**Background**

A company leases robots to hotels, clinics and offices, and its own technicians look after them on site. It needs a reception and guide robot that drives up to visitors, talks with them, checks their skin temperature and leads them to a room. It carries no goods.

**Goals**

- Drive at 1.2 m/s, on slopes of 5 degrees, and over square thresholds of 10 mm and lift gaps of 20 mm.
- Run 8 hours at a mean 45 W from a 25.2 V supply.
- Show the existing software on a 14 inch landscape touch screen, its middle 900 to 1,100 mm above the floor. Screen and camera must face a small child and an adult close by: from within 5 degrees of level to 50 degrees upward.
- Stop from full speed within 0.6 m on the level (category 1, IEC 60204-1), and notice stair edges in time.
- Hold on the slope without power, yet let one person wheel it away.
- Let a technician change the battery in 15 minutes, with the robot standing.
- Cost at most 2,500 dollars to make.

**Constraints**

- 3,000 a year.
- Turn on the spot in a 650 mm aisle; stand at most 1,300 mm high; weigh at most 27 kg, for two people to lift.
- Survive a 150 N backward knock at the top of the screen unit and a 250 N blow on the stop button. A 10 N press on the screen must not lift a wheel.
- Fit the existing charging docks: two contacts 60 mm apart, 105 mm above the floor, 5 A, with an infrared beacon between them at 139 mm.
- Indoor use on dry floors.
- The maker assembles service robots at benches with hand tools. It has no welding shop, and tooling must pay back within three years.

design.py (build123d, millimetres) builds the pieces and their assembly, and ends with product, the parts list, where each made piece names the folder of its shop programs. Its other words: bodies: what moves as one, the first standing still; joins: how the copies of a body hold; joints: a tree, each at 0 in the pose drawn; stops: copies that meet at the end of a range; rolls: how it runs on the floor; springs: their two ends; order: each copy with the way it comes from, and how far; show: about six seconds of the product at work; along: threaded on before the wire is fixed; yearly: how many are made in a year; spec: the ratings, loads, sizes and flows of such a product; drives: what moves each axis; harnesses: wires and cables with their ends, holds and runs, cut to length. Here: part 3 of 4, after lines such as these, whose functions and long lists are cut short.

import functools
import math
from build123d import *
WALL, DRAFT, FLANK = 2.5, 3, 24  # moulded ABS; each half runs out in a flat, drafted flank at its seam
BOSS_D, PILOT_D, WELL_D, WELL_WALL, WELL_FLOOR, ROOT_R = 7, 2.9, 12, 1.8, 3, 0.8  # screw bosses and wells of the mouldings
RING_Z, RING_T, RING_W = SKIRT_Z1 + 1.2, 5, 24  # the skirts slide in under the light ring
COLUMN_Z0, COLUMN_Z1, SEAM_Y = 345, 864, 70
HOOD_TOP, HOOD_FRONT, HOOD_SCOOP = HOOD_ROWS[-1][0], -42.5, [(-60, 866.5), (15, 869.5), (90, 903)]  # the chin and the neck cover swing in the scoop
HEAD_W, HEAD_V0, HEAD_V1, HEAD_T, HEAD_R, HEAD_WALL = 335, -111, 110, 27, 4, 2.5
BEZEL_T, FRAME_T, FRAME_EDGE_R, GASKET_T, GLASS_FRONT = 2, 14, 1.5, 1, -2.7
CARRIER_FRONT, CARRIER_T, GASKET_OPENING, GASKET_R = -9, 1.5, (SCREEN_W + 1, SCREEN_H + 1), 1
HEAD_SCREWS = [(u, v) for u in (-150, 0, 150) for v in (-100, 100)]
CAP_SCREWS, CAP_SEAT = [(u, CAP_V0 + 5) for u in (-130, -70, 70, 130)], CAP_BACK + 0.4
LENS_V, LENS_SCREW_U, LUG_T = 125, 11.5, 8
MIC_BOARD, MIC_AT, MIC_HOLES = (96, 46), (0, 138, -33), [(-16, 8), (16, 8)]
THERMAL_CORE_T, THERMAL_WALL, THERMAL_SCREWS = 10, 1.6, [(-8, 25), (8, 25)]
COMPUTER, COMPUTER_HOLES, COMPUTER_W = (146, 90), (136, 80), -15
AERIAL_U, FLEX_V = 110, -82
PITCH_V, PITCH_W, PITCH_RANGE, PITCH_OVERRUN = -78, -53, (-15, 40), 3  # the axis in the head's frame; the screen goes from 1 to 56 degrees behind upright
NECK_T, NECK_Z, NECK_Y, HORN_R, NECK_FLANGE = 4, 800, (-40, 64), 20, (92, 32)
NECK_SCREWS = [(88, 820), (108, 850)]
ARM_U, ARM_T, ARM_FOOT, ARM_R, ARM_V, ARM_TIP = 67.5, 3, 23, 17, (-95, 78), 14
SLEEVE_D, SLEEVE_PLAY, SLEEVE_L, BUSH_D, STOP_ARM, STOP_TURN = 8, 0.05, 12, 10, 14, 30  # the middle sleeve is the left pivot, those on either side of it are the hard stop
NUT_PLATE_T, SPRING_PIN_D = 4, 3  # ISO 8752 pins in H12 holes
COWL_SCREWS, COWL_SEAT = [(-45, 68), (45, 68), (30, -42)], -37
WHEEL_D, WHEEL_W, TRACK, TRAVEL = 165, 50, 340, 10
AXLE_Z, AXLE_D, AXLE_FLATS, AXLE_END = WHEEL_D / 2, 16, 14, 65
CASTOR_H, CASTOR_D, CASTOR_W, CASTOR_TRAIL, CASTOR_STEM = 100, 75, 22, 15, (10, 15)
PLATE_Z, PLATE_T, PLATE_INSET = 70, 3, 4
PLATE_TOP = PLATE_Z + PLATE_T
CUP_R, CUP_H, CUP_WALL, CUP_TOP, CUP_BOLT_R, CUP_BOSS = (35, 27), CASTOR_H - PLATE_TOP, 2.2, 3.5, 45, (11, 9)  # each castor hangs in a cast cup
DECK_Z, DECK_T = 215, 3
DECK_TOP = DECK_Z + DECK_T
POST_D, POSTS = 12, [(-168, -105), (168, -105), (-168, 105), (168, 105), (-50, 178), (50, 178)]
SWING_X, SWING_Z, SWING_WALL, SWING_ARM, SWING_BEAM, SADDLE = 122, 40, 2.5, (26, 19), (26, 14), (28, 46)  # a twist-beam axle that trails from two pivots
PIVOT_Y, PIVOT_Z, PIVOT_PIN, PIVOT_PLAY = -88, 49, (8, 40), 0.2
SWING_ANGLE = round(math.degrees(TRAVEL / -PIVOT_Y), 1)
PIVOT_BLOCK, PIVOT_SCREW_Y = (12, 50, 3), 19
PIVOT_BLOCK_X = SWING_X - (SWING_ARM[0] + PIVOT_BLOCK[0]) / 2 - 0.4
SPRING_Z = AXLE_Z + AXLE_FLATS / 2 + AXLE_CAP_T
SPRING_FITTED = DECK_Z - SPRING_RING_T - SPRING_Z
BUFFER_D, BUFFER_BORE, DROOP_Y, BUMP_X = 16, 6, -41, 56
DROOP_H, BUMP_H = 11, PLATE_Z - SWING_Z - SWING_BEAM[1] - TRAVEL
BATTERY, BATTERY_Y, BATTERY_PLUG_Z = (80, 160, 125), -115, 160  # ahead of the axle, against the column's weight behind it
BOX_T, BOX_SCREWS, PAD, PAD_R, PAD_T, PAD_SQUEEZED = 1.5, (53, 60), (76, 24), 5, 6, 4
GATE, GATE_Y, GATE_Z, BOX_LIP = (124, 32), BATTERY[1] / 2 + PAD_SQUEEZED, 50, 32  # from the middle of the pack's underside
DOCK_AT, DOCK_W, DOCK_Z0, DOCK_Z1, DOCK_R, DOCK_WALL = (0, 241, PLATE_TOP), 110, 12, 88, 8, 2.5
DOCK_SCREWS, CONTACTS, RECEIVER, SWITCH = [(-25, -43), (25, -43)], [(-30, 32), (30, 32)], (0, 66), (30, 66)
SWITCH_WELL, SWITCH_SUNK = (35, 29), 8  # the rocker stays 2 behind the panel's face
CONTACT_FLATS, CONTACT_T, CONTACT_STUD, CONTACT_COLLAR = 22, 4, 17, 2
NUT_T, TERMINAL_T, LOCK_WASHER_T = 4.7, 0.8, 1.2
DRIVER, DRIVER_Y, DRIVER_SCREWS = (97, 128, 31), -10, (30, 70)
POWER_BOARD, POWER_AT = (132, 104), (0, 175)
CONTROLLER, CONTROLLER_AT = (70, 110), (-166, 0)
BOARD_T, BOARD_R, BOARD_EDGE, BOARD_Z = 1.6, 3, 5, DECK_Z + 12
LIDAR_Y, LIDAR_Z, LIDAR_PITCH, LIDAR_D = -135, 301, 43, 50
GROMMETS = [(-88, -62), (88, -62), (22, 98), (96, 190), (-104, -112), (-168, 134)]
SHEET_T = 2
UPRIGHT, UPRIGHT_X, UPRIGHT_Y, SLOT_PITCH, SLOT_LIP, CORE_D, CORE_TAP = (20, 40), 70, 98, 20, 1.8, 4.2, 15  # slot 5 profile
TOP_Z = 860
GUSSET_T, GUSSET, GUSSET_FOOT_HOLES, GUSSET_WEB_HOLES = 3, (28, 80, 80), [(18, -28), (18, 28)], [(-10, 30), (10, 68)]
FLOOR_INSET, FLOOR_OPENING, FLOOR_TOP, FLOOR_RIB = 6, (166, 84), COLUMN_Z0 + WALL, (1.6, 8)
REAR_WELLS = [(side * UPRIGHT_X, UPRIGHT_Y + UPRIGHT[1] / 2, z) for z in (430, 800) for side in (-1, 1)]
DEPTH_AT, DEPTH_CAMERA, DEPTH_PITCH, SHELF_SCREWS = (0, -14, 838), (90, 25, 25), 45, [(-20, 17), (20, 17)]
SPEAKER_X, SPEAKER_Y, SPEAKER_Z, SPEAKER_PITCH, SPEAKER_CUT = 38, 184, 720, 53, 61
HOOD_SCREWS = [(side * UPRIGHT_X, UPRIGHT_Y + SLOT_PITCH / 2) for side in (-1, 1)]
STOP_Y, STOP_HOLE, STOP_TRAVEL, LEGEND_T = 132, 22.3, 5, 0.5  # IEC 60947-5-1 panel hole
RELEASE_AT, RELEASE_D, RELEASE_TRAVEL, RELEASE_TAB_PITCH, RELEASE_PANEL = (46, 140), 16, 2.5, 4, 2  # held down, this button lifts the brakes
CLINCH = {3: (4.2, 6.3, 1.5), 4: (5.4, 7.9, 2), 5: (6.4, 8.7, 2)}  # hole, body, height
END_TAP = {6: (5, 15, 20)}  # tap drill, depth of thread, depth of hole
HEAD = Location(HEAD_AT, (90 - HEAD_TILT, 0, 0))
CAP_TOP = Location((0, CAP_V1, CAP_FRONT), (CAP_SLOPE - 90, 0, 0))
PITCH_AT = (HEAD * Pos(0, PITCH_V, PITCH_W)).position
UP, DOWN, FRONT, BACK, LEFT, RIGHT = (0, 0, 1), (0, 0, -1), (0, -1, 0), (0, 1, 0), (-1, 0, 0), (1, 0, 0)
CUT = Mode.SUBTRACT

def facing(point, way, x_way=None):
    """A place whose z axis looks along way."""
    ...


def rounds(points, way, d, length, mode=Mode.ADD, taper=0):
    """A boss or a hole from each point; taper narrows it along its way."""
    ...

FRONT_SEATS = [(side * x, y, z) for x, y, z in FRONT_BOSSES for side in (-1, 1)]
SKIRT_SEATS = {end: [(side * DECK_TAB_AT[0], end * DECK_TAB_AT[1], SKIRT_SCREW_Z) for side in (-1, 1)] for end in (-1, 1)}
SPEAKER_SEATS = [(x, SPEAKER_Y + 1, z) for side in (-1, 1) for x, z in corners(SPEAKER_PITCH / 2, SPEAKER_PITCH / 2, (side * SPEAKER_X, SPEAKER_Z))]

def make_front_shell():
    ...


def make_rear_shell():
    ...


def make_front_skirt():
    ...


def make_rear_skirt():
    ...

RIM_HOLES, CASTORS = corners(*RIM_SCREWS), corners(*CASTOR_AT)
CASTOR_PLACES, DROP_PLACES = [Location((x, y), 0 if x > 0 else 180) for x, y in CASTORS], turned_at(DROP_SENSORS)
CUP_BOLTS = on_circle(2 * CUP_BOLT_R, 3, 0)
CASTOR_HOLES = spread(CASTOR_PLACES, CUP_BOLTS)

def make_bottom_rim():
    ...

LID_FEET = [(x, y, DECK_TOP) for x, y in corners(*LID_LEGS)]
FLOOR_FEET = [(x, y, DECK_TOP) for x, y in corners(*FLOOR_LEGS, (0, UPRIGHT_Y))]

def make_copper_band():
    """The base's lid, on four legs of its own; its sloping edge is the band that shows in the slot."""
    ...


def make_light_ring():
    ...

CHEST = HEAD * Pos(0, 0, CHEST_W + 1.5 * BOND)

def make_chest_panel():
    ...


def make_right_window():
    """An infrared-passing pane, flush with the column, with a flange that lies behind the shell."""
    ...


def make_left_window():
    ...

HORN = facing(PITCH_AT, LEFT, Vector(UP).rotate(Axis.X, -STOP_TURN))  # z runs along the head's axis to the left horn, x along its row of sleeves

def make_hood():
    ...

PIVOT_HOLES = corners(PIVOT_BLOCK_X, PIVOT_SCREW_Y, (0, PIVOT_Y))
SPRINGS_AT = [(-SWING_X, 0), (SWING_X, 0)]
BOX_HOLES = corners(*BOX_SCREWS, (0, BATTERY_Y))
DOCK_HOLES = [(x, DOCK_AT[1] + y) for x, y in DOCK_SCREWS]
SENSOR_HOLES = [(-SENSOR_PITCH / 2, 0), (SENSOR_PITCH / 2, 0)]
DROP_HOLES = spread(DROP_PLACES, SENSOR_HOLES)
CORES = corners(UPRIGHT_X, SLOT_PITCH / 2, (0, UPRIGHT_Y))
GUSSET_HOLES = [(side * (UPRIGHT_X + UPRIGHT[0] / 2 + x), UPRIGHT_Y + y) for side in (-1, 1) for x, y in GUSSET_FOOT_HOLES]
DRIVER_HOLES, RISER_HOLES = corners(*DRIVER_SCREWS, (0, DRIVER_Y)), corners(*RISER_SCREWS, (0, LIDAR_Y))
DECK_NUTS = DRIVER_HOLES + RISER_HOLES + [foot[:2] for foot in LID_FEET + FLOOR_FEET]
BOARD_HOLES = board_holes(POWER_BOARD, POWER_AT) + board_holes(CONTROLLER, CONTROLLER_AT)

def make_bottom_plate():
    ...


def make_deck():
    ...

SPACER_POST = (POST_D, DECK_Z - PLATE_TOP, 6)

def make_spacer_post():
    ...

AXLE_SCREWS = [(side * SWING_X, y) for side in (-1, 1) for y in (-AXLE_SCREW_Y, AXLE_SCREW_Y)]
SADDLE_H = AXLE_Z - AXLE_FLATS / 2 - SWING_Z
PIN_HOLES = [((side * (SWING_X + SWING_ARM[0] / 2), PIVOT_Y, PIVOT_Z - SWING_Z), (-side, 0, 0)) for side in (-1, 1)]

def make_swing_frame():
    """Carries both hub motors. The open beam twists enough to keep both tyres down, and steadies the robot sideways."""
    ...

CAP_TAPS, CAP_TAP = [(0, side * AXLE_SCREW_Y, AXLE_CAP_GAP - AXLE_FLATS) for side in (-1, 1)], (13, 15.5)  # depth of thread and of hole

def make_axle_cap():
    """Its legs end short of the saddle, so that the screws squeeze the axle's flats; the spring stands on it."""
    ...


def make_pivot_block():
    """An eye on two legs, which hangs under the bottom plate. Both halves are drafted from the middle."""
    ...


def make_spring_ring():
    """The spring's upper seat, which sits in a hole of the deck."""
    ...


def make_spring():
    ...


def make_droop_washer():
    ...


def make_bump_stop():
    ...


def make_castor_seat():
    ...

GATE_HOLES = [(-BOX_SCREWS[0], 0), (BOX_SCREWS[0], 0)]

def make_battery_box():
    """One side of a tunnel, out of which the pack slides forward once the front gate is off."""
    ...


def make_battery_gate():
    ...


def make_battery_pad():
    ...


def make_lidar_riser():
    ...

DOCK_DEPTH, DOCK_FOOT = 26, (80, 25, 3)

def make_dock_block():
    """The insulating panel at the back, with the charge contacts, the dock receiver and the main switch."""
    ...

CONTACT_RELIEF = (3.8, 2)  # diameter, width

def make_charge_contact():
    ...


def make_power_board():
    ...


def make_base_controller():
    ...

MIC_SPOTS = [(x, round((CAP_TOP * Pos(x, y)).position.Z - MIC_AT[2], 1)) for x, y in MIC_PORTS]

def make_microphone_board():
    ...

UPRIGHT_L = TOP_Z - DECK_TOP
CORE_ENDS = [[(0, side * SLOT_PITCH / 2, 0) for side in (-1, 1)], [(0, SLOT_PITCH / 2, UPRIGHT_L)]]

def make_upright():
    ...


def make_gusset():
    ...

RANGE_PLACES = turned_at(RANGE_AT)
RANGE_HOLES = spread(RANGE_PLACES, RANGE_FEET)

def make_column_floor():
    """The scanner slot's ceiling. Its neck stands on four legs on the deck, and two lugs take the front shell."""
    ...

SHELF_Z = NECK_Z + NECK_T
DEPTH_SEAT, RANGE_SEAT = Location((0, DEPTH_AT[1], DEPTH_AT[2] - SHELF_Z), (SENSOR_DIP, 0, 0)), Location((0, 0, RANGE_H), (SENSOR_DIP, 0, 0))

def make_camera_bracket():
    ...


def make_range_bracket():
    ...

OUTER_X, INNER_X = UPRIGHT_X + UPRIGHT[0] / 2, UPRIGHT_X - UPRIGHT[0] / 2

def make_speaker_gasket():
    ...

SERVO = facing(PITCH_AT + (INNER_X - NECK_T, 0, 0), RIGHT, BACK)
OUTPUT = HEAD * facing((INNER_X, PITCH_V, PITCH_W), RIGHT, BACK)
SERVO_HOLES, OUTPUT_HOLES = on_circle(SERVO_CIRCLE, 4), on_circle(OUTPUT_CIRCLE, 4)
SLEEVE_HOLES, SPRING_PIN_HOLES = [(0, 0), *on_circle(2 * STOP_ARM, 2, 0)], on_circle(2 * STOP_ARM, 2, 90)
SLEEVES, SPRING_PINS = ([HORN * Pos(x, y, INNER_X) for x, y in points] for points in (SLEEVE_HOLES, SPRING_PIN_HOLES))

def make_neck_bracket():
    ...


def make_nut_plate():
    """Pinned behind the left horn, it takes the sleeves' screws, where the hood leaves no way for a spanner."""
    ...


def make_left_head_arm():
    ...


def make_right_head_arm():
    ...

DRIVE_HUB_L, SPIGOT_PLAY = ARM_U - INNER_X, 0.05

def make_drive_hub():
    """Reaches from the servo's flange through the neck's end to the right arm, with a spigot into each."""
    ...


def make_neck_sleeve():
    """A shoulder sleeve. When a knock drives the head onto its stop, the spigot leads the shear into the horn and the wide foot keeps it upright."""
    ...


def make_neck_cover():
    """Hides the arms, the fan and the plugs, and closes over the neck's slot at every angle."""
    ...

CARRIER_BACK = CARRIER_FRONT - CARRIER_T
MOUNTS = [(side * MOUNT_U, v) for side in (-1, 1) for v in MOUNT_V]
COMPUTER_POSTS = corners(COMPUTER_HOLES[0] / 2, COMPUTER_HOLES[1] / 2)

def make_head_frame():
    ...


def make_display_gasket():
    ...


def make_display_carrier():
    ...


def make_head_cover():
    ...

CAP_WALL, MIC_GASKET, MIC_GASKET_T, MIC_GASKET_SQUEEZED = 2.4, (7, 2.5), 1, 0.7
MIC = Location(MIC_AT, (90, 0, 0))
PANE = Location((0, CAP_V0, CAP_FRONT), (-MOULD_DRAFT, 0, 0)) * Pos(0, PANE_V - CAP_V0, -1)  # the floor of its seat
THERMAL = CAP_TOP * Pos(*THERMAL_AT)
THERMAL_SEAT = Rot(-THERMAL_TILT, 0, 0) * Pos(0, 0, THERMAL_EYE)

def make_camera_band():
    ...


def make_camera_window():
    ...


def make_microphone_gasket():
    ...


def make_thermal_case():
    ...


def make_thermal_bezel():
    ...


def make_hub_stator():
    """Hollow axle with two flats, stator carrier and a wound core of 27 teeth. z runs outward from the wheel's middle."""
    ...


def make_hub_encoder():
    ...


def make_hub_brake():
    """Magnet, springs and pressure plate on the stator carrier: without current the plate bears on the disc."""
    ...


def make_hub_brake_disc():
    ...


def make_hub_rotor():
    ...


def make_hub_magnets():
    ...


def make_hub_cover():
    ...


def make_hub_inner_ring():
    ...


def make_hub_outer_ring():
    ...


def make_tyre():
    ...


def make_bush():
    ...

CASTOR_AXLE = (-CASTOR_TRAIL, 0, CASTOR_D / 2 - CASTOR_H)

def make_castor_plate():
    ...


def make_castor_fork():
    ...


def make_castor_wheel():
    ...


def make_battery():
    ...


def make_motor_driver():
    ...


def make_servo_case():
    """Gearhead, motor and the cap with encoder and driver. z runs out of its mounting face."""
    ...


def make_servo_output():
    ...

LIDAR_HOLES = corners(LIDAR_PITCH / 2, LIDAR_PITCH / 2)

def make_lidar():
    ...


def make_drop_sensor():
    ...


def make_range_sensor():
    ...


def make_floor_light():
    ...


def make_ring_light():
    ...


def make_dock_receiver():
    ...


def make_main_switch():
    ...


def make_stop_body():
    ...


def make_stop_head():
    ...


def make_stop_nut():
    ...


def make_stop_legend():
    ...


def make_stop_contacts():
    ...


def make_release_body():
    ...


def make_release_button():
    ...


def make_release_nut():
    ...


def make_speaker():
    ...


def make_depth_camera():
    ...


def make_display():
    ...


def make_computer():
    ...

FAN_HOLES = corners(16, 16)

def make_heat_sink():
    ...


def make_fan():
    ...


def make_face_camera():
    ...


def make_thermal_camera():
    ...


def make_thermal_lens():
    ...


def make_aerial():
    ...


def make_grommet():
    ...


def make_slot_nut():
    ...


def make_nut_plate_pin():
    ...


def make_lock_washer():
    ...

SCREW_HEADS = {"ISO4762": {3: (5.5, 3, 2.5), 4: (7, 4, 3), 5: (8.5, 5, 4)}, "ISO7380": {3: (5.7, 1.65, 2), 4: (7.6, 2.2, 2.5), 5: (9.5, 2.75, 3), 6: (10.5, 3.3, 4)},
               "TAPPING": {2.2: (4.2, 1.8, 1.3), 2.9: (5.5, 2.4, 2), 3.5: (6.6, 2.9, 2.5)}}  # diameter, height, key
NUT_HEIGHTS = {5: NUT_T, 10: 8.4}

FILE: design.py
@functools.cache
def make_fastener(name):
    """A standard screw, pin, nut, standoff or insert, by its name."""
    kind, size = name.split()
    d, length = (*map(float, size.lstrip("M").split("x")), 0)[:2]
    with BuildPart() as part:
        if kind in SCREW_HEADS:
            head, high, key = SCREW_HEADS[kind][d]
            rounds([(0, 0, 0)], UP, head, high)
            fillet(part.edges().group_by(Axis.Z)[-1], (0.1 if kind == "ISO4762" else 0.8) * high)
            rounds([(0, 0, 0)], DOWN, d, length)
            with BuildSketch(Plane.XY.offset(high)):
                RegularPolygon(key / 2, 6, major_radius=False)
            extrude(amount=-0.6 * high, mode=CUT)
            return part.part
        if kind == "ISO2338":
            rounds([(0, 0, 0)], UP, d, length)
            return part.part
        if kind == "CLINCH":
            shank, body, high = CLINCH[d]
            rounds([(0, 0, 0)], UP, body, high)
            rounds([(0, 0, 0)], DOWN, shank, 0.9)
        elif kind == "STANDOFF":
            rounds([(0, 0, 0)], UP, CLINCH[d][0], length)
        elif kind == "INSERT":
            rounds([(0, 0, 0)], DOWN, d + 1, length)
        else:
            with BuildSketch():
                RegularPolygon(0.8 * d, 6, major_radius=False)
            extrude(amount=NUT_HEIGHTS[d])
        Cylinder(d / 2, 40, mode=CUT)
    return part.part


# ---------------------------------------------------------------- Places

def level(points, z, way=UP):
    return [facing((x, y, z), way, RIGHT) for x, y in points]


def lifted(places, rise):
    return [place * Pos(0, 0, rise) for place in places]


def within(frame, places):
    return [frame * place for place in places]


SIDES = [Rot(0, 0, 180), Rot(0, 0, 0)]  # left and right in the product's frame
HUBS = [side * facing((TRACK / 2, 0, AXLE_Z), RIGHT, UP) for side in SIDES]
SWIVELS = [Location((x, y, CASTOR_H), -90) for x, y in CASTORS]
DOCK = Pos(DOCK_AT)
STUDS = [DOCK * facing((x, 0, z), BACK, RIGHT) for x, z in CONTACTS]
STUD_BACKS = [stud * Rot(180, 0, 0) * Pos(0, 0, DOCK_WALL) for stud in STUDS]
GUSSETS = [Pos(0, UPRIGHT_Y, DECK_TOP) * side * Pos(OUTER_X, 0) for side in SIDES]
GUSSET_SLOTS = [gusset * facing((0, y, z), RIGHT, UP) for gusset in GUSSETS for y, z in GUSSET_WEB_HOLES]
NECK_SLOTS = [facing((side * INNER_X, y, z), (-side, 0, 0), DOWN) for y, z in NECK_SCREWS for side in (-1, 1)]
SHELL_SLOTS = [facing(point, BACK, UP) for point in REAR_WELLS]
PACK = Pos(0, BATTERY_Y, PLATE_TOP)
BOXES, GATES = [PACK * side for side in SIDES], [PACK * side * facing((0, GATE_Y, GATE_Z), BACK, RIGHT) for side in SIDES]
GATE_SCREWS = [place for gate in GATES for place in within(gate, level(GATE_HOLES, 0))]
RANGE_BRACKETS = lifted(RANGE_PLACES, FLOOR_TOP)
RANGE_SENSORS, DEPTH = [place * RANGE_SEAT for place in RANGE_BRACKETS], Pos(0, 0, SHELF_Z) * DEPTH_SEAT
SPEAKERS = [facing((side * SPEAKER_X, SPEAKER_Y, SPEAKER_Z), BACK, RIGHT) for side in (-1, 1)]
BAND_SCREWS = within(HEAD, level(CAP_SCREWS, CAP_SEAT, DOWN))
MOUNT_HOLES = within(HEAD, level(MOUNTS, -HEAD_T, DOWN))
STOP = Pos(0, STOP_Y, HOOD_TOP + LEGEND_T)
EYE = HEAD * THERMAL * THERMAL_SEAT
HOME = [Location()]

PLACES = {
    "Bottom plate": [Pos(0, 0, PLATE_Z)],
    "Deck": [Pos(0, 0, DECK_Z)],
    "Spacer post": level(POSTS, PLATE_TOP),
    "Swing frame": [Pos(0, 0, SWING_Z)],

    "Pivot block": [Pos(0, PIVOT_Y, PLATE_Z) * side * Pos(PIVOT_BLOCK_X, 0) for side in SIDES],
    "Axle cap": level(SPRINGS_AT, AXLE_Z + AXLE_FLATS / 2),
    "Spring ring": level(SPRINGS_AT, DECK_Z),
    "Spring": level(SPRINGS_AT, SPRING_Z),
    "Droop washer": level([(x, DROOP_Y) for x, _ in SPRINGS_AT], PLATE_TOP),
    "Bump stop": level([(-BUMP_X, 0), (BUMP_X, 0)], PLATE_Z - BUMP_H),
    **dict.fromkeys(["Hub stator", "Hub encoder", "Hub brake", "Hub brake disc", "Hub rotor", "Hub magnets", "Hub cover", "Tyre"], HUBS),
    **dict.fromkeys(["Hub inner ring", "Hub outer ring"], [hub * Pos(0, 0, z) for hub in HUBS for z in (-22, 8)]),
    "Castor seat": lifted(CASTOR_PLACES, PLATE_TOP),
    **dict.fromkeys(["Castor plate", "Castor fork"], SWIVELS),
    "Castor wheel": [swivel * facing(CASTOR_AXLE, BACK) for swivel in SWIVELS],
    "Battery": [PACK],
    "Battery box": BOXES,
    "Battery gate": GATES,
    "Battery pad": [box * facing(((BATTERY[0] - BOX_LIP) / 2, 0, BATTERY[2] + PAD_SQUEEZED), DOWN, BACK) for box in BOXES] + lifted(GATES, -PAD_T),
    "Drop sensor": lifted(DROP_PLACES, PLATE_TOP),
    "Dock block": [DOCK],
    "Charge contact": STUDS,
    "Lock washer": lifted(STUD_BACKS, NUT_T + TERMINAL_T),
    "Dock receiver": [DOCK * facing((RECEIVER[0], 0, RECEIVER[1]), BACK, RIGHT)],
    "Main switch": [DOCK * facing((SWITCH[0], -SWITCH_SUNK, SWITCH[1]), BACK, RIGHT)],
    "Floor light": [Pos(0, 0, PLATE_Z - WALL)],
    "Grommet": level(GROMMETS, DECK_TOP),
    "Motor driver": [Pos(0, DRIVER_Y, DECK_TOP)],
    "Power board": [Pos(*POWER_AT, BOARD_Z)],
    "Base controller": [Pos(*CONTROLLER_AT, BOARD_Z)],
    "Lidar riser": [Pos(0, LIDAR_Y, DECK_TOP)],
    "Lidar": [Pos(0, LIDAR_Y, LIDAR_Z)],
    **dict.fromkeys(["Bottom rim", "Front skirt", "Rear skirt", "Copper band", "Front shell", "Rear shell", "Left window", "Right window", "Hood", "Column floor", "Neck bracket"], HOME),
    **dict.fromkeys(["Light ring", "Ring light"], [Pos(0, 0, RING_Z)]),
    "Range bracket": RANGE_BRACKETS,
    "Range sensor": RANGE_SENSORS,
    "Upright": [Pos(side * UPRIGHT_X, UPRIGHT_Y, DECK_TOP) for side in (-1, 1)],
    "Gusset": GUSSETS,
    "Slot nut": lifted(GUSSET_SLOTS + SHELL_SLOTS + NECK_SLOTS, -SLOT_LIP),
    "Camera bracket": [Pos(0, 0, SHELF_Z)],
    "Depth camera": [DEPTH],
    "Speaker": SPEAKERS,
    "Speaker gasket": lifted(SPEAKERS, 1),
    "Servo case": [SERVO],
    **dict.fromkeys(["Servo output", "Drive hub"], [OUTPUT]),
    "Neck sleeve": SLEEVES,
    "Nut plate": [HORN * Pos(0, 0, INNER_X - NECK_T - NUT_PLATE_T)],
    "Nut plate pin": SPRING_PINS,
    "Bush": [facing(PITCH_AT - (ARM_U + ARM_T, 0, 0), LEFT)],
    "Chest panel": [CHEST],
    **dict.fromkeys(["Stop body", "Stop head", "Stop contacts"], [STOP]),
    "Stop legend": [Pos(0, STOP_Y, HOOD_TOP)],
    "Stop nut": level([(0, STOP_Y)], HOOD_TOP - WALL, DOWN),
    **dict.fromkeys(["Release body", "Release button"], level([RELEASE_AT], HOOD_TOP)),
    "Release nut": level([RELEASE_AT], HOOD_TOP - WALL + RELEASE_PANEL),
    **dict.fromkeys(["Head frame", "Display", "Head cover", "Camera band", "Left head arm", "Right head arm", "Neck cover"], [HEAD]),
    "Display gasket": [HEAD * Pos(0, 0, -BEZEL_T - GASKET_T)],
    "Display carrier": [HEAD * Pos(0, 0, CARRIER_BACK)],
    "Computer": [HEAD * Pos(0, 0, COMPUTER_W)],
    "Heat sink": [HEAD * Pos(0, 0, COMPUTER_W - BOARD_T - 2)],
    "Fan": [HEAD * Pos(0, 0, COMPUTER_W - BOARD_T - 16)],
    "Aerial": [HEAD * Pos(side * AERIAL_U, HEAD_V1, -8) for side in (-1, 1)],
    "Face camera": [HEAD * Pos(0, LENS_V, -LUG_T)],
    "Camera window": [HEAD * PANE],
    "Microphone board": [HEAD * MIC],
    "Microphone gasket": within(HEAD * MIC, level(MIC_SPOTS, -MIC_GASKET_SQUEEZED)),
    "Thermal case": [HEAD * THERMAL],
    **dict.fromkeys(["Thermal camera", "Thermal lens"], [EYE]),
    "Thermal bezel": [EYE * Rot(90, 0, 0)],
}

FASTENERS = {
    "Castor screw": ("ISO7380 M5x12", level(CASTOR_HOLES, PLATE_Z, DOWN)),
    "Stem nut": ("ISO4032 M10", level(CASTORS, CASTOR_H + CUP_TOP)),
    "Plate nut": ("CLINCH M4", level(BOX_HOLES + DOCK_HOLES, PLATE_Z, DOWN) + level(RIM_HOLES + PIVOT_HOLES, PLATE_TOP)),
    "Post screw": ("ISO7380 M6x16", level(POSTS, PLATE_Z, DOWN)),
    "Axle screw": ("ISO4762 M5x16", level(AXLE_SCREWS, SWING_Z + SADDLE_H - 2 * SWING_WALL, DOWN)),
    "Pivot pin": ("ISO2338 8x40", [Pos(0, 0, SWING_Z) * facing(point, way) for point, way in PIN_HOLES]),
    "Pivot screw": ("ISO7380 M4x10", level(PIVOT_HOLES, PLATE_Z - PIVOT_BLOCK[2], DOWN)),
    "Box screw": ("ISO7380 M4x8", level(BOX_HOLES, PLATE_TOP + BOX_T)),
    "Gate nut": ("CLINCH M4", [box * facing((BOX_SCREWS[0], side * (GATE_Y - BOX_T), GATE_Z), (0, -side, 0)) for box in BOXES for side in (-1, 1)]),
    "Gate screw": ("ISO7380 M4x8", lifted(GATE_SCREWS, SHEET_T)),
    "Drop sensor screw": ("ISO7380 M3x8", level(DROP_HOLES, PLATE_Z, DOWN)),
    "Contact nut": ("ISO4032 M5", STUD_BACKS),
    "Terminal nut": ("ISO4032 M5", lifted(STUD_BACKS, NUT_T + TERMINAL_T + LOCK_WASHER_T)),
    "Dock screw": ("ISO7380 M4x10", level(DOCK_HOLES, PLATE_TOP + DOCK_FOOT[2])),
    "Rim screw": ("ISO7380 M4x10", level(RIM_HOLES, PLATE_Z - WALL, DOWN)),
    "Deck nut": ("CLINCH M4", level(DECK_NUTS, DECK_Z, DOWN) + lifted([facing(point, FRONT) for point in SKIRT_SEATS[1]], DECK_T)),
    "Gusset nut": ("CLINCH M5", level(GUSSET_HOLES, DECK_Z, DOWN)),
    "Board standoff": ("STANDOFF M3x12", level(BOARD_HOLES, DECK_Z)),
    "Upright screw": ("ISO7380 M5x16", level(CORES, DECK_Z, DOWN)),
    "Gusset screw": ("ISO7380 M5x8", lifted(GUSSET_SLOTS, GUSSET_T)),
    "Gusset foot screw": ("ISO7380 M5x10", level(GUSSET_HOLES, DECK_TOP + GUSSET_T)),
    "Deck screw": ("ISO7380 M6x16", level(POSTS, DECK_TOP)),
    "Driver screw": ("ISO7380 M4x10", level(DRIVER_HOLES, DECK_TOP + 3)),
    "Board screw": ("ISO7380 M3x8", level(BOARD_HOLES, BOARD_Z + BOARD_T)),
    "Lidar screw": ("ISO7380 M3x6", within(Pos(0, LIDAR_Y), level(LIDAR_HOLES, LIDAR_Z - SHEET_T, DOWN))),
    "Riser screw": ("ISO7380 M4x8", level(RISER_HOLES, DECK_TOP + SHEET_T)),
    "Front skirt screw": ("TAPPING 3.5x13", lifted([facing(point, BACK) for point in SKIRT_SEATS[-1]], DECK_T)),
    "Rear skirt screw": ("ISO7380 M4x10", lifted([facing(point, BACK) for point in SKIRT_SEATS[1]], WELL_FLOOR)),
    "Lid screw": ("ISO7380 M4x10", lifted([Pos(foot) for foot in LID_FEET], WELL_FLOOR)),
    "Range nut": ("CLINCH M3", level(RANGE_HOLES, FLOOR_TOP + SHEET_T)),
    "Range sensor screw": ("ISO7380 M3x8", [place * facing((x, SHEET_T, 0), BACK) for place in RANGE_SENSORS for x, _ in SENSOR_HOLES]),
    "Range bracket screw": ("ISO7380 M3x8", level(RANGE_HOLES, COLUMN_Z0, DOWN)),
    "Floor screw": ("ISO7380 M4x10", lifted([Pos(foot) for foot in FLOOR_FEET], WELL_FLOOR)),
    "Shelf nut": ("CLINCH M4", level(SHELF_SCREWS, NECK_Z, DOWN)),
    "Depth camera screw": ("ISO7380 M3x6", [DEPTH * facing((side * DEPTH_PITCH / 2, SHEET_T, 0), BACK) for side in (-1, 1)]),
    "Shelf screw": ("ISO7380 M4x8", level(SHELF_SCREWS, SHELF_Z + SHEET_T)),
    "Speaker screw": ("TAPPING 2.9x9.5", lifted([facing(point, FRONT) for point in SPEAKER_SEATS], 1)),
    "Neck screw": ("ISO7380 M5x10", lifted(NECK_SLOTS, NECK_T)),
    "Servo screw": ("ISO7380 M3x10", within(SERVO, level(SERVO_HOLES, NECK_T))),
    "Hub screw": ("ISO4762 M3x16", within(OUTPUT, level(OUTPUT_HOLES, DRIVE_HUB_L + ARM_T))),
    "Sleeve screw": ("ISO4762 M4x20", lifted(SLEEVES, SLEEVE_L)),
    "Neck cover screw": ("TAPPING 3.5x13", within(HEAD, level(COWL_SCREWS, COWL_SEAT - WELL_FLOOR, DOWN))),
    "Front shell screw": ("TAPPING 3.5x13", [facing(point, BACK) * Pos(0, 0, thick) for point, thick in zip(FRONT_SEATS, (WALL, WALL, NECK_T, NECK_T))]),
    "Rear shell screw": ("ISO7380 M5x8", lifted(SHELL_SLOTS, WELL_FLOOR)),
    "Hood screw": ("ISO7380 M5x16", level(HOOD_SCREWS, TOP_Z + WELL_FLOOR)),
    "Frame insert": ("INSERT M3x5", within(HEAD, level(HEAD_SCREWS, CARRIER_FRONT, DOWN))),
    "Face camera screw": ("TAPPING 2.2x6.5", within(HEAD, level([(side * LENS_SCREW_U, LENS_V) for side in (-1, 1)], -LUG_T - BOARD_T, DOWN))),
    "Computer standoff": ("STANDOFF M3x6", within(HEAD, level(COMPUTER_POSTS, CARRIER_FRONT, DOWN))),
    "Computer screw": ("ISO7380 M3x6", within(HEAD, level(COMPUTER_POSTS, COMPUTER_W - BOARD_T, DOWN))),
    "Fan screw": ("ISO7380 M3x16", within(PLACES["Fan"][0], level(FAN_HOLES, -10, DOWN))),
    "Cover screw": ("ISO7380 M3x8", within(HEAD, level(HEAD_SCREWS, CARRIER_BACK - 2, DOWN))),
    "Mount insert": ("INSERT M4x8", MOUNT_HOLES),
    "Mount screw": ("ISO7380 M4x10", lifted(MOUNT_HOLES, ARM_T)),
    "Band insert": ("INSERT M3x5", lifted(BAND_SCREWS, -2.2)),
    "Band screw": ("ISO7380 M3x8", BAND_SCREWS),
    "Microphone screw": ("TAPPING 2.2x6.5", within(HEAD * MIC, level(MIC_HOLES, BOARD_T))),
    "Thermal screw": ("TAPPING 2.2x6.5", within(HEAD * THERMAL, level(THERMAL_SCREWS, -CAP_WALL, DOWN))),
}
PLACES.update({name: places for name, (_, places) in FASTENERS.items()})


def placed(name, piece=None):
    """Every copy of a piece; a fastener is made from its standard's name."""
    return [place * (piece or make_fastener(FASTENERS[name][0])) for place in PLACES[name]]


if __name__ == "__main__":
    assembly = Compound(children=[
        *placed("Bottom plate", make_bottom_plate()),  # Bottom plate
        *placed("Deck", make_deck()),  # Deck
        *placed("Spacer post", make_spacer_post()),  # Spacer post
        *placed("Swing frame", make_swing_frame()),  # Swing frame
        *placed("Pivot block", make_pivot_block()),  # Pivot block
        *placed("Axle cap", make_axle_cap()),  # Axle cap
        *placed("Bush", make_bush()),  # Bush
        *placed("Spring ring", make_spring_ring()),  # Spring ring
        *placed("Spring", make_spring()),  # Spring
        *placed("Droop washer", make_droop_washer()),  # Droop washer
        *placed("Bump stop", make_bump_stop()),  # Bump stop
        *placed("Hub stator", make_hub_stator()),  # Hub stator
        *placed("Hub encoder", make_hub_encoder()),  # Hub encoder
        *placed("Hub brake", make_hub_brake()),  # Hub brake
        *placed("Hub brake disc", make_hub_brake_disc()),  # Hub brake disc
        *placed("Hub rotor", make_hub_rotor()),  # Hub rotor
        *placed("Hub magnets", make_hub_magnets()),  # Hub magnets
        *placed("Hub cover", make_hub_cover()),  # Hub cover
        *placed("Tyre", make_tyre()),  # Tyre
        *placed("Hub inner ring", make_hub_inner_ring()),  # Hub inner ring
        *placed("Hub outer ring", make_hub_outer_ring()),  # Hub outer ring
        *placed("Castor seat", make_castor_seat()),  # Castor seat
        *placed("Castor plate", make_castor_plate()),  # Castor plate
        *placed("Castor fork", make_castor_fork()),  # Castor fork
        *placed("Castor wheel", make_castor_wheel()),  # Castor wheel
        *placed("Battery", make_battery()),  # Battery
        *placed("Battery box", make_battery_box()),  # Battery box
        *placed("Battery gate", make_battery_gate()),  # Battery gate
        *placed("Battery pad", make_battery_pad()),  # Battery pad
        *placed("Drop sensor", make_drop_sensor()),  # Drop sensor
        *placed("Dock block", make_dock_block()),  # Dock block
        *placed("Charge contact", make_charge_contact()),  # Charge contact
        *placed("Lock washer", make_lock_washer()),  # Lock washer
        *placed("Dock receiver", make_dock_receiver()),  # Dock receiver
        *placed("Main switch", make_main_switch()),  # Main switch
        *placed("Floor light", make_floor_light()),  # Floor light
        *placed("Grommet", make_grommet()),  # Grommet
        *placed("Motor driver", make_motor_driver()),  # Motor driver
        *placed("Power board", make_power_board()),  # Power board
        *placed("Base controller", make_base_controller()),  # Base controller
        *placed("Lidar riser", make_lidar_riser()),  # Lidar riser
        *placed("Lidar", make_lidar()),  # Lidar
        *placed("Bottom rim", make_bottom_rim()),  # Bottom rim
        *placed("Front skirt", make_front_skirt()),  # Front skirt
        *placed("Rear skirt", make_rear_skirt()),  # Rear skirt
        *placed("Copper band", make_copper_band()),  # Copper band
        *placed("Front shell", make_front_shell()),  # Front shell
        *placed("Rear shell", make_rear_shell()),  # Rear shell
        *placed("Left window", make_left_window()),  # Left window
        *placed("Right window", make_right_window()),  # Right window
        *placed("Hood", make_hood()),  # Hood
        *placed("Neck bracket", make_neck_bracket()),  # Neck bracket
        *placed("Servo case", make_servo_case()),  # Servo case
        *placed("Servo output", make_servo_output()),  # Servo output
        *placed("Drive hub", make_drive_hub()),  # Drive hub
        *placed("Neck sleeve", make_neck_sleeve()),  # Neck sleeve
        *placed("Nut plate", make_nut_plate()),  # Nut plate
        *placed("Nut plate pin", make_nut_plate_pin()),  # Nut plate pin
        *placed("Left head arm", make_left_head_arm()),  # Left head arm
        *placed("Right head arm", make_right_head_arm()),  # Right head arm
        *placed("Neck cover", make_neck_cover()),  # Neck cover
        *placed("Light ring", make_light_ring()),  # Light ring
        *placed("Ring light", make_ring_light()),  # Ring light
        *placed("Column floor", make_column_floor()),  # Column floor
        *placed("Range bracket", make_range_bracket()),  # Range bracket
        *placed("Range sensor", make_range_sensor()),  # Range sensor
        *placed("Upright", make_upright()),  # Upright
        *placed("Gusset", make_gusset()),  # Gusset
        *placed("Slot nut", make_slot_nut()),  # Slot nut
        *placed("Camera bracket", make_camera_bracket()),  # Camera bracket
        *placed("Depth camera", make_depth_camera()),  # Depth camera
        *placed("Speaker", make_speaker()),  # Speaker
        *placed("Speaker gasket", make_speaker_gasket()),  # Speaker gasket
        *placed("Chest panel", make_chest_panel()),  # Chest panel
        *placed("Stop body", make_stop_body()),  # Stop body
        *placed("Stop head", make_stop_head()),  # Stop head
        *placed("Stop contacts", make_stop_contacts()),  # Stop contacts
        *placed("Stop legend", make_stop_legend()),  # Stop legend
        *placed("Stop nut", make_stop_nut()),  # Stop nut
        *placed("Release body", make_release_body()),  # Release body
        *placed("Release button", make_release_button()),  # Release button
        *placed("Release nut", make_release_nut()),  # Release nut
        *placed("Head frame", make_head_frame()),  # Head frame
        *placed("Display", make_display()),  # Display
        *placed("Head cover", make_head_cover()),  # Head cover
        *placed("Camera band", make_camera_band()),  # Camera band
        *placed("Display gasket", make_display_gasket()),  # Display gasket
        *placed("Display carrier", make_display_carrier()),  # Display carrier
        *placed("Computer", make_computer()),  # Computer
        *placed("Heat sink", make_heat_sink()),  # Heat sink
        *placed("Fan", make_fan()),  # Fan
        *placed("Aerial", make_aerial()),  # Aerial
        *placed("Face camera", make_face_camera()),  # Face camera
        *placed("Camera window", make_camera_window()),  # Camera window
        *placed("Microphone board", make_microphone_board()),  # Microphone board
        *placed("Microphone gasket", make_microphone_gasket()),  # Microphone gasket
        *placed("Thermal case", make_thermal_case()),  # Thermal case
        *placed("Thermal camera", make_thermal_camera()),  # Thermal camera
        *placed("Thermal lens", make_thermal_lens()),  # Thermal lens
        *placed("Thermal bezel", make_thermal_bezel()),  # Thermal bezel
        *placed("Castor screw"),  # Castor screw
        *placed("Stem nut"),  # Stem nut
        *placed("Plate nut"),  # Plate nut
        *placed("Post screw"),  # Post screw
        *placed("Axle screw"),  # Axle screw
        *placed("Pivot pin"),  # Pivot pin
        *placed("Pivot screw"),  # Pivot screw
        *placed("Front skirt screw"),  # Front skirt screw
        *placed("Rear skirt screw"),  # Rear skirt screw
        *placed("Box screw"),  # Box screw
        *placed("Gate nut"),  # Gate nut
        *placed("Gate screw"),  # Gate screw
        *placed("Drop sensor screw"),  # Drop sensor screw
        *placed("Contact nut"),  # Contact nut
        *placed("Terminal nut"),  # Terminal nut
        *placed("Dock screw"),  # Dock screw
        *placed("Rim screw"),  # Rim screw
        *placed("Deck nut"),  # Deck nut
        *placed("Gusset nut"),  # Gusset nut
        *placed("Board standoff"),  # Board standoff
        *placed("Upright screw"),  # Upright screw
        *placed("Gusset screw"),  # Gusset screw
        *placed("Gusset foot screw"),  # Gusset foot screw
        *placed("Deck screw"),  # Deck screw
        *placed("Driver screw"),  # Driver screw
        *placed("Board screw"),  # Board screw
        *placed("Lidar screw"),  # Lidar screw
        *placed("Riser screw"),  # Riser screw
        *placed("Lid screw"),  # Lid screw
        *placed("Range nut"),  # Range nut
        *placed("Range sensor screw"),  # Range sensor screw
        *placed("Range bracket screw"),  # Range bracket screw
        *placed("Floor screw"),  # Floor screw
        *placed("Shelf nut"),  # Shelf nut
        *placed("Depth camera screw"),  # Depth camera screw
        *placed("Shelf screw"),  # Shelf screw
        *placed("Speaker screw"),  # Speaker screw
        *placed("Neck screw"),  # Neck screw
        *placed("Servo screw"),  # Servo screw
        *placed("Hub screw"),  # Hub screw
        *placed("Sleeve screw"),  # Sleeve screw
        *placed("Neck cover screw"),  # Neck cover screw
        *placed("Front shell screw"),  # Front shell screw
        *placed("Rear shell screw"),  # Rear shell screw
        *placed("Hood screw"),  # Hood screw
        *placed("Frame insert"),  # Frame insert
        *placed("Face camera screw"),  # Face camera screw
        *placed("Computer standoff"),  # Computer standoff
        *placed("Computer screw"),  # Computer screw
        *placed("Fan screw"),  # Fan screw
        *placed("Cover screw"),  # Cover screw
        *placed("Mount insert"),  # Mount insert
        *placed("Mount screw"),  # Mount screw
        *placed("Band insert"),  # Band insert
        *placed("Band screw"),  # Band screw
        *placed("Microphone screw"),  # Microphone screw
        *placed("Thermal screw"),  # Thermal screw
    ])


# ---------------------------------------------------------------- Product

def copies(*names):
    return [f"{name}-{k + 1}" for name in names for k in range(len(PLACES[name]))]


def some(name, *numbers):
    return [f"{name}-{k}" for k in numbers]


def place_of(copy):
    name, _, number = copy.rpartition("-")
    return PLACES[name][int(number) - 1]


def point_in(frame, point):
    return [round(v, 4) for v in (frame * Pos(*point)).position]


def way_in(frame, way):
    return [round(v, 6) for v in (frame * Pos(*way)).position - frame.position]


def made(material, finish, *names, **more):
    return {name: {"folder": name.lower().replace(" ", "_"), "material": material, "finish": finish, **more} for name in names}


def unit(sold_as, material, finish, grams, **more):
    return {"bought": sold_as, "material": material, "finish": finish, "grams": grams, **more}


def tapped(points, way, d, depth, male=False):
    pitch = {3: 0.5, 4: 0.7, 5: 0.8, 6: 1, 10: 1.5, 16: 1, 22: 1.5}[d]
    return [{"male": male, "d": d, "pitch": pitch, "from": list(Vector(p)), "to": list(Vector(p) + Vector(way) * depth)} for p in points]


def end_threads(size):
    _, length, d = size
    return tapped([(0, 0, 0)], UP, d, END_TAP[d][1]) + tapped([(0, 0, length)], DOWN, d, END_TAP[d][1])


HUB = "hub servo motor 6.5 inch, 24 V 150 W, 7 N m, with Hall sensors, 1024-line encoder, spring-applied 2.5 N m brake, two 6004 ball races and a soft rubber tyre with a friction of 0.7 on dry floors"
CASTOR = "short-trail robot swivel castor, 75 mm rubber wheel, 100 high, 15 mm trail, M10 x 15 stem, 50 kg"
STOP_BUTTON = "latching mushroom emergency stop switch for a 22 mm hole, 2 NC, 10 A"
RELEASE_BUTTON = "panel push button 16 mm, momentary, flush, 3 A"
THERMAL_CORE = "thermal camera module 160 x 120, USB, 5 V 0.5 W"
BAR, SHEET, CAST, WHITE, BLACK = "aluminium 6061-T6", "aluminium 5052-H32", "aluminium A380", "#e9e7e2 plastic", "#16171b plastic"
HEAD_SERVO = "planetary geared servo actuator 36 mm, 24 V 6 W, 200:1, 2 N m, 5 N m peak, 15 rpm, flange output on ball bearings, absolute encoder, CAN"

PIECES = {
    **made("ABS", WHITE, "Front shell", "Rear shell", "Front skirt", "Rear skirt"),
    **made("ABS", "#23282b plastic", "Bottom rim"),
    **made("ABS", "#b8622e paint", "Copper band"),
    **made("PC", "#b9b9c2 plastic", "Left window", "Right window"),
    **made("acrylic", "#fff4dc plastic", "Light ring"),
    **made("acrylic", "#05060c plastic", "Chest panel", "Camera window"),
    **made("ABS", BLACK, "Head cover", "Camera band", "Neck cover", "Hood", "Thermal case", "Column floor"),
    **made("PC GF20", BLACK, "Head frame"),  # a knock on the head asks 1.8 times the strength of ABS
    **made("PC-ABS V0", BLACK, "Dock block"),
    **made(SHEET, "aluminium", "Bottom plate", "Deck", "Gusset", "Lidar riser", "Neck bracket", "Camera bracket", "Left head arm", "Right head arm",
           "Display carrier", "Thermal bezel", "Battery box", "Battery gate", "Range bracket"),
    **made(BAR, "aluminium", "Spacer post", threads=end_threads(SPACER_POST)),
    **made(BAR, "aluminium", "Drive hub"),
    **made("stainless steel 303", "steel", "Neck sleeve"),
    **made(CAST, "aluminium", "Swing frame"),
    **made(CAST, "aluminium", "Axle cap", threads=tapped(CAP_TAPS, UP, 5, CAP_TAP[0])),
    **made(CAST, "aluminium", "Castor seat", threads=tapped(CUP_BOLTS, UP, 5, CUP_BOSS[1])),
    **made("aluminium 6063-T6", "aluminium", "Upright", threads=tapped(CORE_ENDS[0], UP, 5, CORE_TAP) + tapped(CORE_ENDS[1], DOWN, 5, CORE_TAP)),
    **made("acetal (POM)", "black plastic", "Spring ring", "Pivot block"),
    **made("spring steel", "steel", "Spring"),
    **made("rubber NR", "black rubber", "Droop washer", "Bump stop"),
    **made("foam", "black foam", "Battery pad", "Display gasket", "Microphone gasket", "Speaker gasket"),
    **made("brass C360", "nickel", "Charge contact", threads=tapped([(0, 0, -CONTACT_STUD)], UP, 5, CONTACT_STUD - CONTACT_RELIEF[1], True)),
    **made("FR4", "green", "Power board", "Base controller", "Microphone board"),
    **made("mild steel S235", "zinc steel", "Nut plate", threads=tapped(SLEEVE_HOLES, UP, 4, NUT_PLATE_T)),
    "Hub stator": unit(HUB, "steel", "copper", 1330),
    "Hub encoder": unit(HUB, "FR4", "green plastic", 20),
    "Hub brake": unit(HUB, "steel", "blackened steel", 230),
    "Hub brake disc": unit(HUB, "steel", "steel", 80),
    "Hub rotor": unit(HUB, "aluminium", "dark grey paint", 700),
    "Hub magnets": unit(HUB, "steel", "nickel", 280),
    "Hub cover": unit(HUB, "aluminium", "dark grey paint", 150),
    "Hub inner ring": unit(HUB, "steel", "steel", 25),
    "Hub outer ring": unit(HUB, "steel", "steel", 45),
    "Tyre": unit(HUB, "rubber", "black rubber", 380),
    "Castor plate": unit(CASTOR, "zinc steel", "zinc steel", 60, threads=tapped([(0, 0, 0)], UP, *CASTOR_STEM, True)),
    "Castor fork": unit(CASTOR, "zinc steel", "zinc steel", 105),
    "Castor wheel": unit(CASTOR, "rubber", "grey", 80),
    "Servo case": unit(HEAD_SERVO, "steel", "blackened steel", 215, threads=tapped(SERVO_HOLES, DOWN, 3, 7)),
    "Servo output": unit(HEAD_SERVO, "steel", "steel", 25, threads=tapped(OUTPUT_HOLES, DOWN, 3, 7)),
    "Bush": unit("flanged plain bush 8 x 10 x 4, flange 15 x 1, self-lubricating polymer", "PA6", "dark grey plastic", 0.3),
    "Battery": unit("lithium-ion battery pack 7S6P 25.2 V 15.6 Ah, with protection board and thermistor", "PVC", "#2456a8 plastic", 2400),
    "Motor driver": unit("two-channel hub servo driver 24 V 15 A, CAN, with a quick-stop input", "aluminium", "dark grey paint", 430),
    "Lidar": unit("360 degree lidar, 12 m, 5 V 1.2 W", "PC", BLACK, 110, threads=tapped(LIDAR_HOLES, UP, 3, 6)),
    "Drop sensor": unit("infrared drop sensor module 5 V 0.1 W", "ABS", BLACK, 5, threads=tapped(SENSOR_HOLES, UP, 3, 7)),

    "Range sensor": unit("time-of-flight range sensor module, 2 degree beam, 5 V 0.3 W", "ABS", BLACK, 6, threads=tapped(SENSOR_HOLES, FRONT, 3, 7)),
    "Dock receiver": unit("infrared dock receiver module 5 V 0.01 W", "PC", "#3a0d12 plastic", 4),
    "Floor light": unit("addressable LED strip 12 V 5 W in an opal diffuser 4 x 8, adhesive back", "PVC", "#7dffe6 plastic", 42),
    "Ring light": unit("addressable LED strip 5 mm, 12 V 3 W", "PVC", "#ffb060 plastic", 20),  # its lit face is bonded to the light ring with clear tape
    "Main switch": unit("rectangular rocker switch 31 x 25, cut-out 28.5 x 22, 1-pole, 16 A", "pa66", "black plastic", 12.5),
    "Stop body": unit(STOP_BUTTON, "pa6", "black plastic", 14, threads=tapped([(0, 0, -13)], UP, 22, 12.5, True)),
    "Stop head": unit(STOP_BUTTON, "pa6", "red plastic", 14),
    "Stop nut": unit(STOP_BUTTON, "pa6", "grey plastic", 4, threads=tapped([(0, 0, 0)], UP, 22, 6)),
    "Stop contacts": unit(STOP_BUTTON, "pa6", "grey plastic", 28),
    "Stop legend": unit("yellow legend disc 60 mm", "PVC", "yellow plastic", 2),
    "Release body": unit(RELEASE_BUTTON, "stainless steel 304", "steel", 13.7, threads=tapped([(0, 0, 0)], DOWN, RELEASE_D, 15, True)),
    "Release button": unit(RELEASE_BUTTON, "stainless steel 304", "steel", 2.3),
    "Release nut": unit(RELEASE_BUTTON, "brass", "nickel", 2.4, threads=tapped([(0, 0, -RELEASE_PANEL)], DOWN, RELEASE_D, 3)),
    "Speaker": unit("speech loudspeaker, 66 mm square frame, 4 ohm 5 W", "zinc steel", "blackened steel", 138),
    "Depth camera": unit("stereo depth camera 90 x 25 x 25, USB, 5 V 2 W", "aluminium", "black paint", 75, threads=tapped([(-DEPTH_PITCH / 2, 0), (DEPTH_PITCH / 2, 0)], FRONT, 3, 6)),
    "Display": unit("14 inch touch display panel with cover glass, eDP, 5 W", "glass", "#141c44 plastic", 480),
    "Computer": unit("eight-core single-board computer 12 V 12 W", "FR4", "#16502c plastic", 90),
    "Heat sink": unit("heat sink 50 x 50 x 14 for a 40 mm fan, with adhesive thermal pad", "aluminium", "aluminium", 45, threads=tapped([(u, v, -14) for u, v in FAN_HOLES], UP, 3, 9)),
    "Fan": unit("axial fan 40 x 40 x 10, 5 V 0.9 W, 11 m3/h", "PBT", "black plastic", 17),
    "Face camera": unit("camera module 13 megapixel, USB, 5 V 1 W", "FR4", "#30343c plastic", 8),
    "Thermal camera": unit(THERMAL_CORE, "ABS", BLACK, 12),
    "Thermal lens": unit(THERMAL_CORE, "silicon", "#b9b4c4 plastic", 0.3),
    "Aerial": unit("dual-band adhesive aerial 40 x 10, with U.FL lead", "FR4", "black plastic", 2),
    "Grommet": unit("rubber grommet for a 20 mm hole, 20 x 15, 3 mm panel", "rubber", "black rubber", 2.2, flexible=True),
    "Slot nut": unit("T-slot nut for profile, slot 5, M5, drop-in with ball, steel", "mild steel", "zinc steel", 2.2, threads=tapped([(0, 0, 0.8)], DOWN, 5, 4.5)),
    "Nut plate pin": unit("slotted spring pin ISO 8752 3 x 8, heavy duty, 6.32 kN", "spring steel", "oiled spring steel", 0.26, flexible=True),
    "Lock washer": unit("spring lock washer M5, DIN 127 B, 5.1 x 9.2 x 1.2", "zinc steel", "zinc steel", 0.36),
    **{name: {"bought": standard} for name, (standard, _) in FASTENERS.items()},
}


def joined(how, pieces, hosts):
    """The pieces shared out in turn over their hosts."""
    return [[piece, hosts[k * len(hosts) // len(pieces)], how] for k, piece in enumerate(pieces)]


PRESSED = {"Plate nut": "Bottom plate", "Deck nut": "Deck", "Gusset nut": "Deck", "Board standoff": "Deck", "Bush": "Left head arm", "Pivot pin": "Swing frame",
           "Shelf nut": "Neck bracket", "Nut plate pin": "Neck bracket", "Frame insert": "Head frame", "Computer standoff": "Display carrier", "Mount insert": "Head cover",
           "Band insert": "Head cover", "Gate nut": "Battery box", "Range nut": "Range bracket"}
# Panels, foam, buffers, strips and aerials are bonded with acrylic tape.
# Stem nuts and castor, pivot, axle, post, deck, upright, servo, hub and sleeve screws get medium threadlocker, which is not listed as a join
BONDED = {"Droop washer": "Bottom plate", "Bump stop": "Bottom plate", "Speaker gasket": "Speaker", "Dock receiver": "Dock block", "Floor light": "Bottom rim",
          "Light ring": "Copper band", "Ring light": "Light ring", "Chest panel": "Front shell", "Left window": "Front shell", "Right window": "Front shell",
          "Display gasket": "Head frame", "Aerial": "Head frame", "Heat sink": "Computer", "Camera window": "Camera band",
          "Microphone gasket": "Camera band", "Thermal camera": "Thermal bezel", "Thermal bezel": "Thermal case"}
JOINS = [
    *[join for name, host in PRESSED.items() for join in joined("press", copies(name), copies(host))],
    *[join for name, host in BONDED.items() for join in joined("glue", copies(name), copies(host))],
    *joined("press", copies("Nut plate pin"), copies("Nut plate")),
    *joined("glue", copies("Battery pad"), copies("Battery box", "Battery gate")),
    *joined("snap", copies("Grommet"), copies("Deck")),
    ["Main switch-1", "Dock block-1", "snap"],
]

BODIES, JOINTS, STOPS, SPRINGS, DRIVES, WHEELS = {"frame": ["Bottom plate-1"]}, [], [], [], [], []
BODIES |= {"swing frame": copies("Swing frame", "Pivot pin", "Axle cap", "Axle screw"), "stop button": ["Stop head-1"], "release button": ["Release button-1"],
           "head": copies("Head frame", "Display", "Display gasket", "Display carrier", "Head cover", "Camera band", "Camera window", "Computer", "Heat sink", "Fan", "Aerial",
                          "Face camera", "Microphone board", "Microphone gasket", "Thermal case", "Thermal camera", "Thermal lens", "Thermal bezel", "Left head arm", "Right head arm",
                          "Bush", "Drive hub", "Servo output", "Neck cover", "Frame insert", "Face camera screw", "Computer standoff", "Computer screw", "Fan screw", "Cover screw",
                          "Mount insert", "Mount screw", "Band insert", "Band screw", "Microphone screw", "Thermal screw", "Hub screw", "Neck cover screw")}
# Leaning right back, the head's weight asks 1 N m. Without current the drag of the gearing holds it; a knock drives it back onto the hard stop.
JOINTS += [{"name": "head pitch", "type": "hinge", "on": "frame", "moves": "head", "at": list(PITCH_AT), "axis": LEFT, "range": PITCH_RANGE},
           {"name": "suspension", "type": "hinge", "on": "frame", "moves": "swing frame", "at": [0, PIVOT_Y, PIVOT_Z], "axis": RIGHT, "range": [-SWING_ANGLE, SWING_ANGLE]}]
DRIVES += [{"joint": "head pitch", "by": ["Servo case-1", "Servo output-1"], "rated": 2, "peak": 5, "speed": 90}]
STOPS += [{"joint": "suspension", "at": -SWING_ANGLE, "between": ["Axle cap-1", "Droop washer-1"]}, {"joint": "suspension", "at": SWING_ANGLE, "between": ["Swing frame-1", "Bump stop-1"]}]
HUB_PARTS = {}
for k, (name, side) in enumerate((("left", -1), ("right", 1)), 1):
    pair = (2 * k - 1, 2 * k)
    still = [f"Hub stator-{k}", f"Hub encoder-{k}", f"Hub brake-{k}", *some("Hub inner ring", *pair)]
    turning = [f"Hub rotor-{k}", f"Hub magnets-{k}", f"Hub brake disc-{k}", f"Hub cover-{k}", f"Tyre-{k}", *some("Hub outer ring", *pair)]
    HUB_PARTS[k] = still + turning
    BODIES["swing frame"] += still
    BODIES[f"{name} wheel"] = turning
    JOINTS += [{"name": f"{name} wheel", "type": "hinge", "on": "swing frame", "moves": f"{name} wheel", "at": [side * TRACK / 2, 0, AXLE_Z], "axis": RIGHT}]
    SPRINGS += [{"copy": f"Spring-{k}", "from": ["swing frame", [*SPRINGS_AT[k - 1], SPRING_Z]], "to": ["frame", [*SPRINGS_AT[k - 1], SPRING_Z + SPRING_FITTED]]}]
    DRIVES += [{"joint": f"{name} wheel", "by": [still[0], turning[0]], "rated": 7, "peak": 14, "speed": 834, "brake": True}]  # 1.2 m/s; 5 degrees of slope and 0.5 m/s2 ask 1.5 N m
    WHEELS += [[f"{name} wheel", f"Tyre-{k}"]]
for k, swivel in enumerate(SWIVELS, 1):
    BODIES[f"fork {k}"], BODIES[f"castor wheel {k}"] = [f"Castor fork-{k}"], [f"Castor wheel-{k}"]
    JOINTS += [{"name": f"swivel {k}", "type": "hinge", "on": "frame", "moves": f"fork {k}", "at": point_in(swivel, (0, 0, -12)), "axis": UP},
               {"name": f"castor wheel {k}", "type": "hinge", "on": f"fork {k}", "moves": f"castor wheel {k}", "at": point_in(swivel, CASTOR_AXLE), "axis": RIGHT}]
    WHEELS += [[f"castor wheel {k}", f"Castor wheel-{k}"]]
JOINTS += [{"name": "stop button", "type": "slide", "on": "frame", "moves": "stop button", "at": point_in(STOP, (0, 0, 39)), "axis": DOWN, "range": [0, STOP_TRAVEL]},
           {"name": "release button", "type": "slide", "on": "frame", "moves": "release button", "at": [*RELEASE_AT, HOOD_TOP + 2], "axis": DOWN, "range": [0, RELEASE_TRAVEL]}]


def put(pieces, way=UP, travel=60):
    return [{"put": pieces, "from": way, "travel": travel}]


def fit(pieces, sense=UP, travel=35):
    """Fasteners go in along their own axes: a step for each direction."""
    ways = {}
    for piece in pieces:
        ways.setdefault(tuple(way_in(place_of(piece), sense)), []).append(piece)
    return [{"put": alike, "from": way, "travel": travel} for way, alike in ways.items()]


def reach_in(pieces, sense, travel):
    """Screws that are brought in from the side of the product where they sit, and then along their axes."""
    return [{"put": [piece], "path": [list(Vector(sense) * travel), [math.copysign(160, place_of(piece).position.X), 0, 0]]} for piece in pieces]


def aside(name, first, steps, way=UP, travel=60):
    """A group that is built on the bench and then put in."""
    return [{"group": name, "steps": [{"put": [first]}, *steps]}, *put([f"@{name}"], way, travel)]


def castor(k):
    return [*put([f"Castor plate-{k}", f"Castor fork-{k}", f"Castor wheel-{k}"], DOWN, CASTOR_H), *fit([f"Stem nut-{k}"])]


def drive_unit(k):
    return [*put(HUB_PARTS[k], UP, 160), *put([f"Axle cap-{k}"]), *fit(some("Axle screw", 2 * k - 1, 2 * k), travel=60)]


def battery_gate(k, outside, inside):
    return [*aside(f"battery gate {k}", f"Battery gate-{k}", put([f"Battery pad-{k + 2}"], inside), outside), *fit(some("Gate screw", 2 * k - 1, 2 * k))]


def range_unit(k):
    pair = (2 * k - 1, 2 * k)
    return aside(f"range sensor {k}", f"Range bracket-{k}", [
        *fit(some("Range nut", *pair)), *put([f"Range sensor-{k}"], way_in(RANGE_SENSORS[k - 1], FRONT)), *fit(some("Range sensor screw", *pair))])


OUT, BEHIND, ALOFT, BAND_UP = way_in(HEAD, UP), way_in(HEAD, DOWN), way_in(HEAD, BACK), way_in(HEAD * CAP_TOP, UP)
BAND_DOWN, GAZE = way_in(HEAD, FRONT), way_in(EYE, FRONT)
ORDER = [
    {"put": copies("Bottom plate")}, *fit(copies("Plate nut")), *put(copies("Droop washer")), *put(copies("Bump stop"), DOWN),
    *aside("rim", "Bottom rim-1", put(copies("Floor light"), DOWN), DOWN, 100), *fit(copies("Rim screw")), *put(copies("Drop sensor")), *fit(copies("Drop sensor screw")),
    *put(copies("Castor seat")), *fit(copies("Castor screw")), *[step for k in range(1, 5) for step in castor(k)],
    *aside("swing frame", "Swing frame-1", [*fit(copies("Pivot pin"), DOWN, 50), *put(["Pivot block-1"], RIGHT), *put(["Pivot block-2"], LEFT)], DOWN), *fit(copies("Pivot screw")),
    *drive_unit(1), *drive_unit(2), *put(copies("Spring")), *put(copies("Spring ring")),
    *[step for k in (1, 2) for step in aside(f"battery box {k}", f"Battery box-{k}", [*fit(some("Gate nut", 2 * k - 1, 2 * k)), *put([f"Battery pad-{k}"], DOWN)])], *fit(copies("Box screw")),
    *battery_gate(2, BACK, FRONT), *put(copies("Battery"), FRONT, 220), *battery_gate(1, FRONT, BACK),
    *aside("dock panel", "Dock block-1", [*put(copies("Charge contact", "Dock receiver", "Main switch"), BACK), *fit(copies("Contact nut")),
                                          *fit(copies("Lock washer")), *fit(copies("Terminal nut"))]),
    *fit(copies("Dock screw")), *put(copies("Spacer post")), *fit(copies("Post screw")),
    *aside("deck", "Deck-1", [
        *fit(copies("Deck nut", "Gusset nut")), *fit(copies("Board standoff"), DOWN), *put(copies("Grommet")), *put(copies("Upright")), *fit(copies("Upright screw")),
        *put(copies("Slot nut")[:4], UP, UPRIGHT_L), *put(copies("Gusset")), *fit(copies("Gusset screw", "Gusset foot screw"))]),
    *fit(copies("Deck screw")), *put(copies("Motor driver", "Power board", "Base controller")), *fit(copies("Driver screw", "Board screw")),
    *aside("lidar", "Lidar riser-1", [*put(copies("Lidar")), *fit(copies("Lidar screw"))]), *fit(copies("Riser screw")),
    *aside("base lid", "Copper band-1", [*put(copies("Light ring"), DOWN), *put(copies("Ring light"), DOWN)], UP, 620), *fit(copies("Lid screw"), travel=130),
    *aside("column floor", "Column floor-1", [*range_unit(1), *range_unit(2), *range_unit(3), *fit(copies("Range bracket screw"))], UP, 620), *fit(copies("Floor screw"), travel=150),
    *put(some("Slot nut", 5, 6), UP, 460), *put(copies("Slot nut")[6:], UP, 90),
    *aside("neck", "Neck bracket-1", [
        *fit(copies("Shelf nut", "Nut plate pin"), travel=15), *put(copies("Nut plate"), RIGHT, 15),
        *aside("depth camera", "Camera bracket-1", [*put(copies("Depth camera"), FRONT), *fit(copies("Depth camera screw"))], UP, 130), *fit(copies("Shelf screw")),
        {"put": copies("Servo case", "Servo output"), "path": [[-10, 0, 0], [0, 0, 60]]}, *fit(copies("Servo screw"))], UP, 100), *fit(copies("Neck screw")),
    *aside("hood", "Hood-1", [*put(copies("Stop legend")), *put(copies("Stop body", "Stop head")), *put(copies("Stop nut"), DOWN),
                              *put(copies("Release body", "Release button")), *put(copies("Release nut"), DOWN), *put(copies("Stop contacts"), DOWN)], UP, 100),
    *fit(copies("Hood screw"), travel=60),
    *put(copies("Drive hub"), RIGHT), *put(copies("Right head arm"), RIGHT), *fit(copies("Hub screw")),
    *put(copies("Neck sleeve"), LEFT), *fit(copies("Sleeve screw")), *aside("left arm", "Left head arm-1", fit(copies("Bush")), LEFT),
    *aside("head", "Head frame-1", [
        *fit(copies("Frame insert")), *put(copies("Display gasket"), BEHIND), *put(copies("Display"), BEHIND),
        *aside("carrier", "Display carrier-1", fit(copies("Computer standoff"), DOWN), BEHIND), *put(copies("Computer"), BEHIND), *fit(copies("Computer screw")),
        *put(copies("Heat sink"), BEHIND), *put(copies("Fan"), BEHIND), *fit(copies("Fan screw")),
        *put(copies("Aerial"), ALOFT), *put(copies("Face camera"), BEHIND), *fit(copies("Face camera screw")),
        *aside("head cover", "Head cover-1", fit(copies("Mount insert", "Band insert")), BEHIND), *fit(copies("Cover screw")),
        *aside("camera band", "Camera band-1", [
            *put(copies("Camera window"), OUT),
            *aside("thermal camera", "Thermal case-1", [*put(copies("Thermal camera", "Thermal lens"), GAZE), *put(copies("Thermal bezel"), GAZE)], BAND_UP),
            *fit(copies("Thermal screw")), *put(copies("Microphone gasket"), BAND_DOWN, 10), *put(copies("Microphone board"), BAND_DOWN, 90), *fit(copies("Microphone screw"))], ALOFT),
        *fit(copies("Band screw"))], OUT, 120),
    *reach_in(copies("Mount screw"), BEHIND, 30), {"put": copies("Neck cover"), "path": [way_in(HEAD, (0, 1.5, -36)), way_in(HEAD, (0, 80, -50))]},
    *fit(copies("Neck cover screw"), travel=50),
    *aside("front shell", "Front shell-1", [*put(copies("Chest panel"), OUT), *put(copies("Left window", "Right window"), BACK)], FRONT, 380), *fit(copies("Front shell screw"), travel=460),
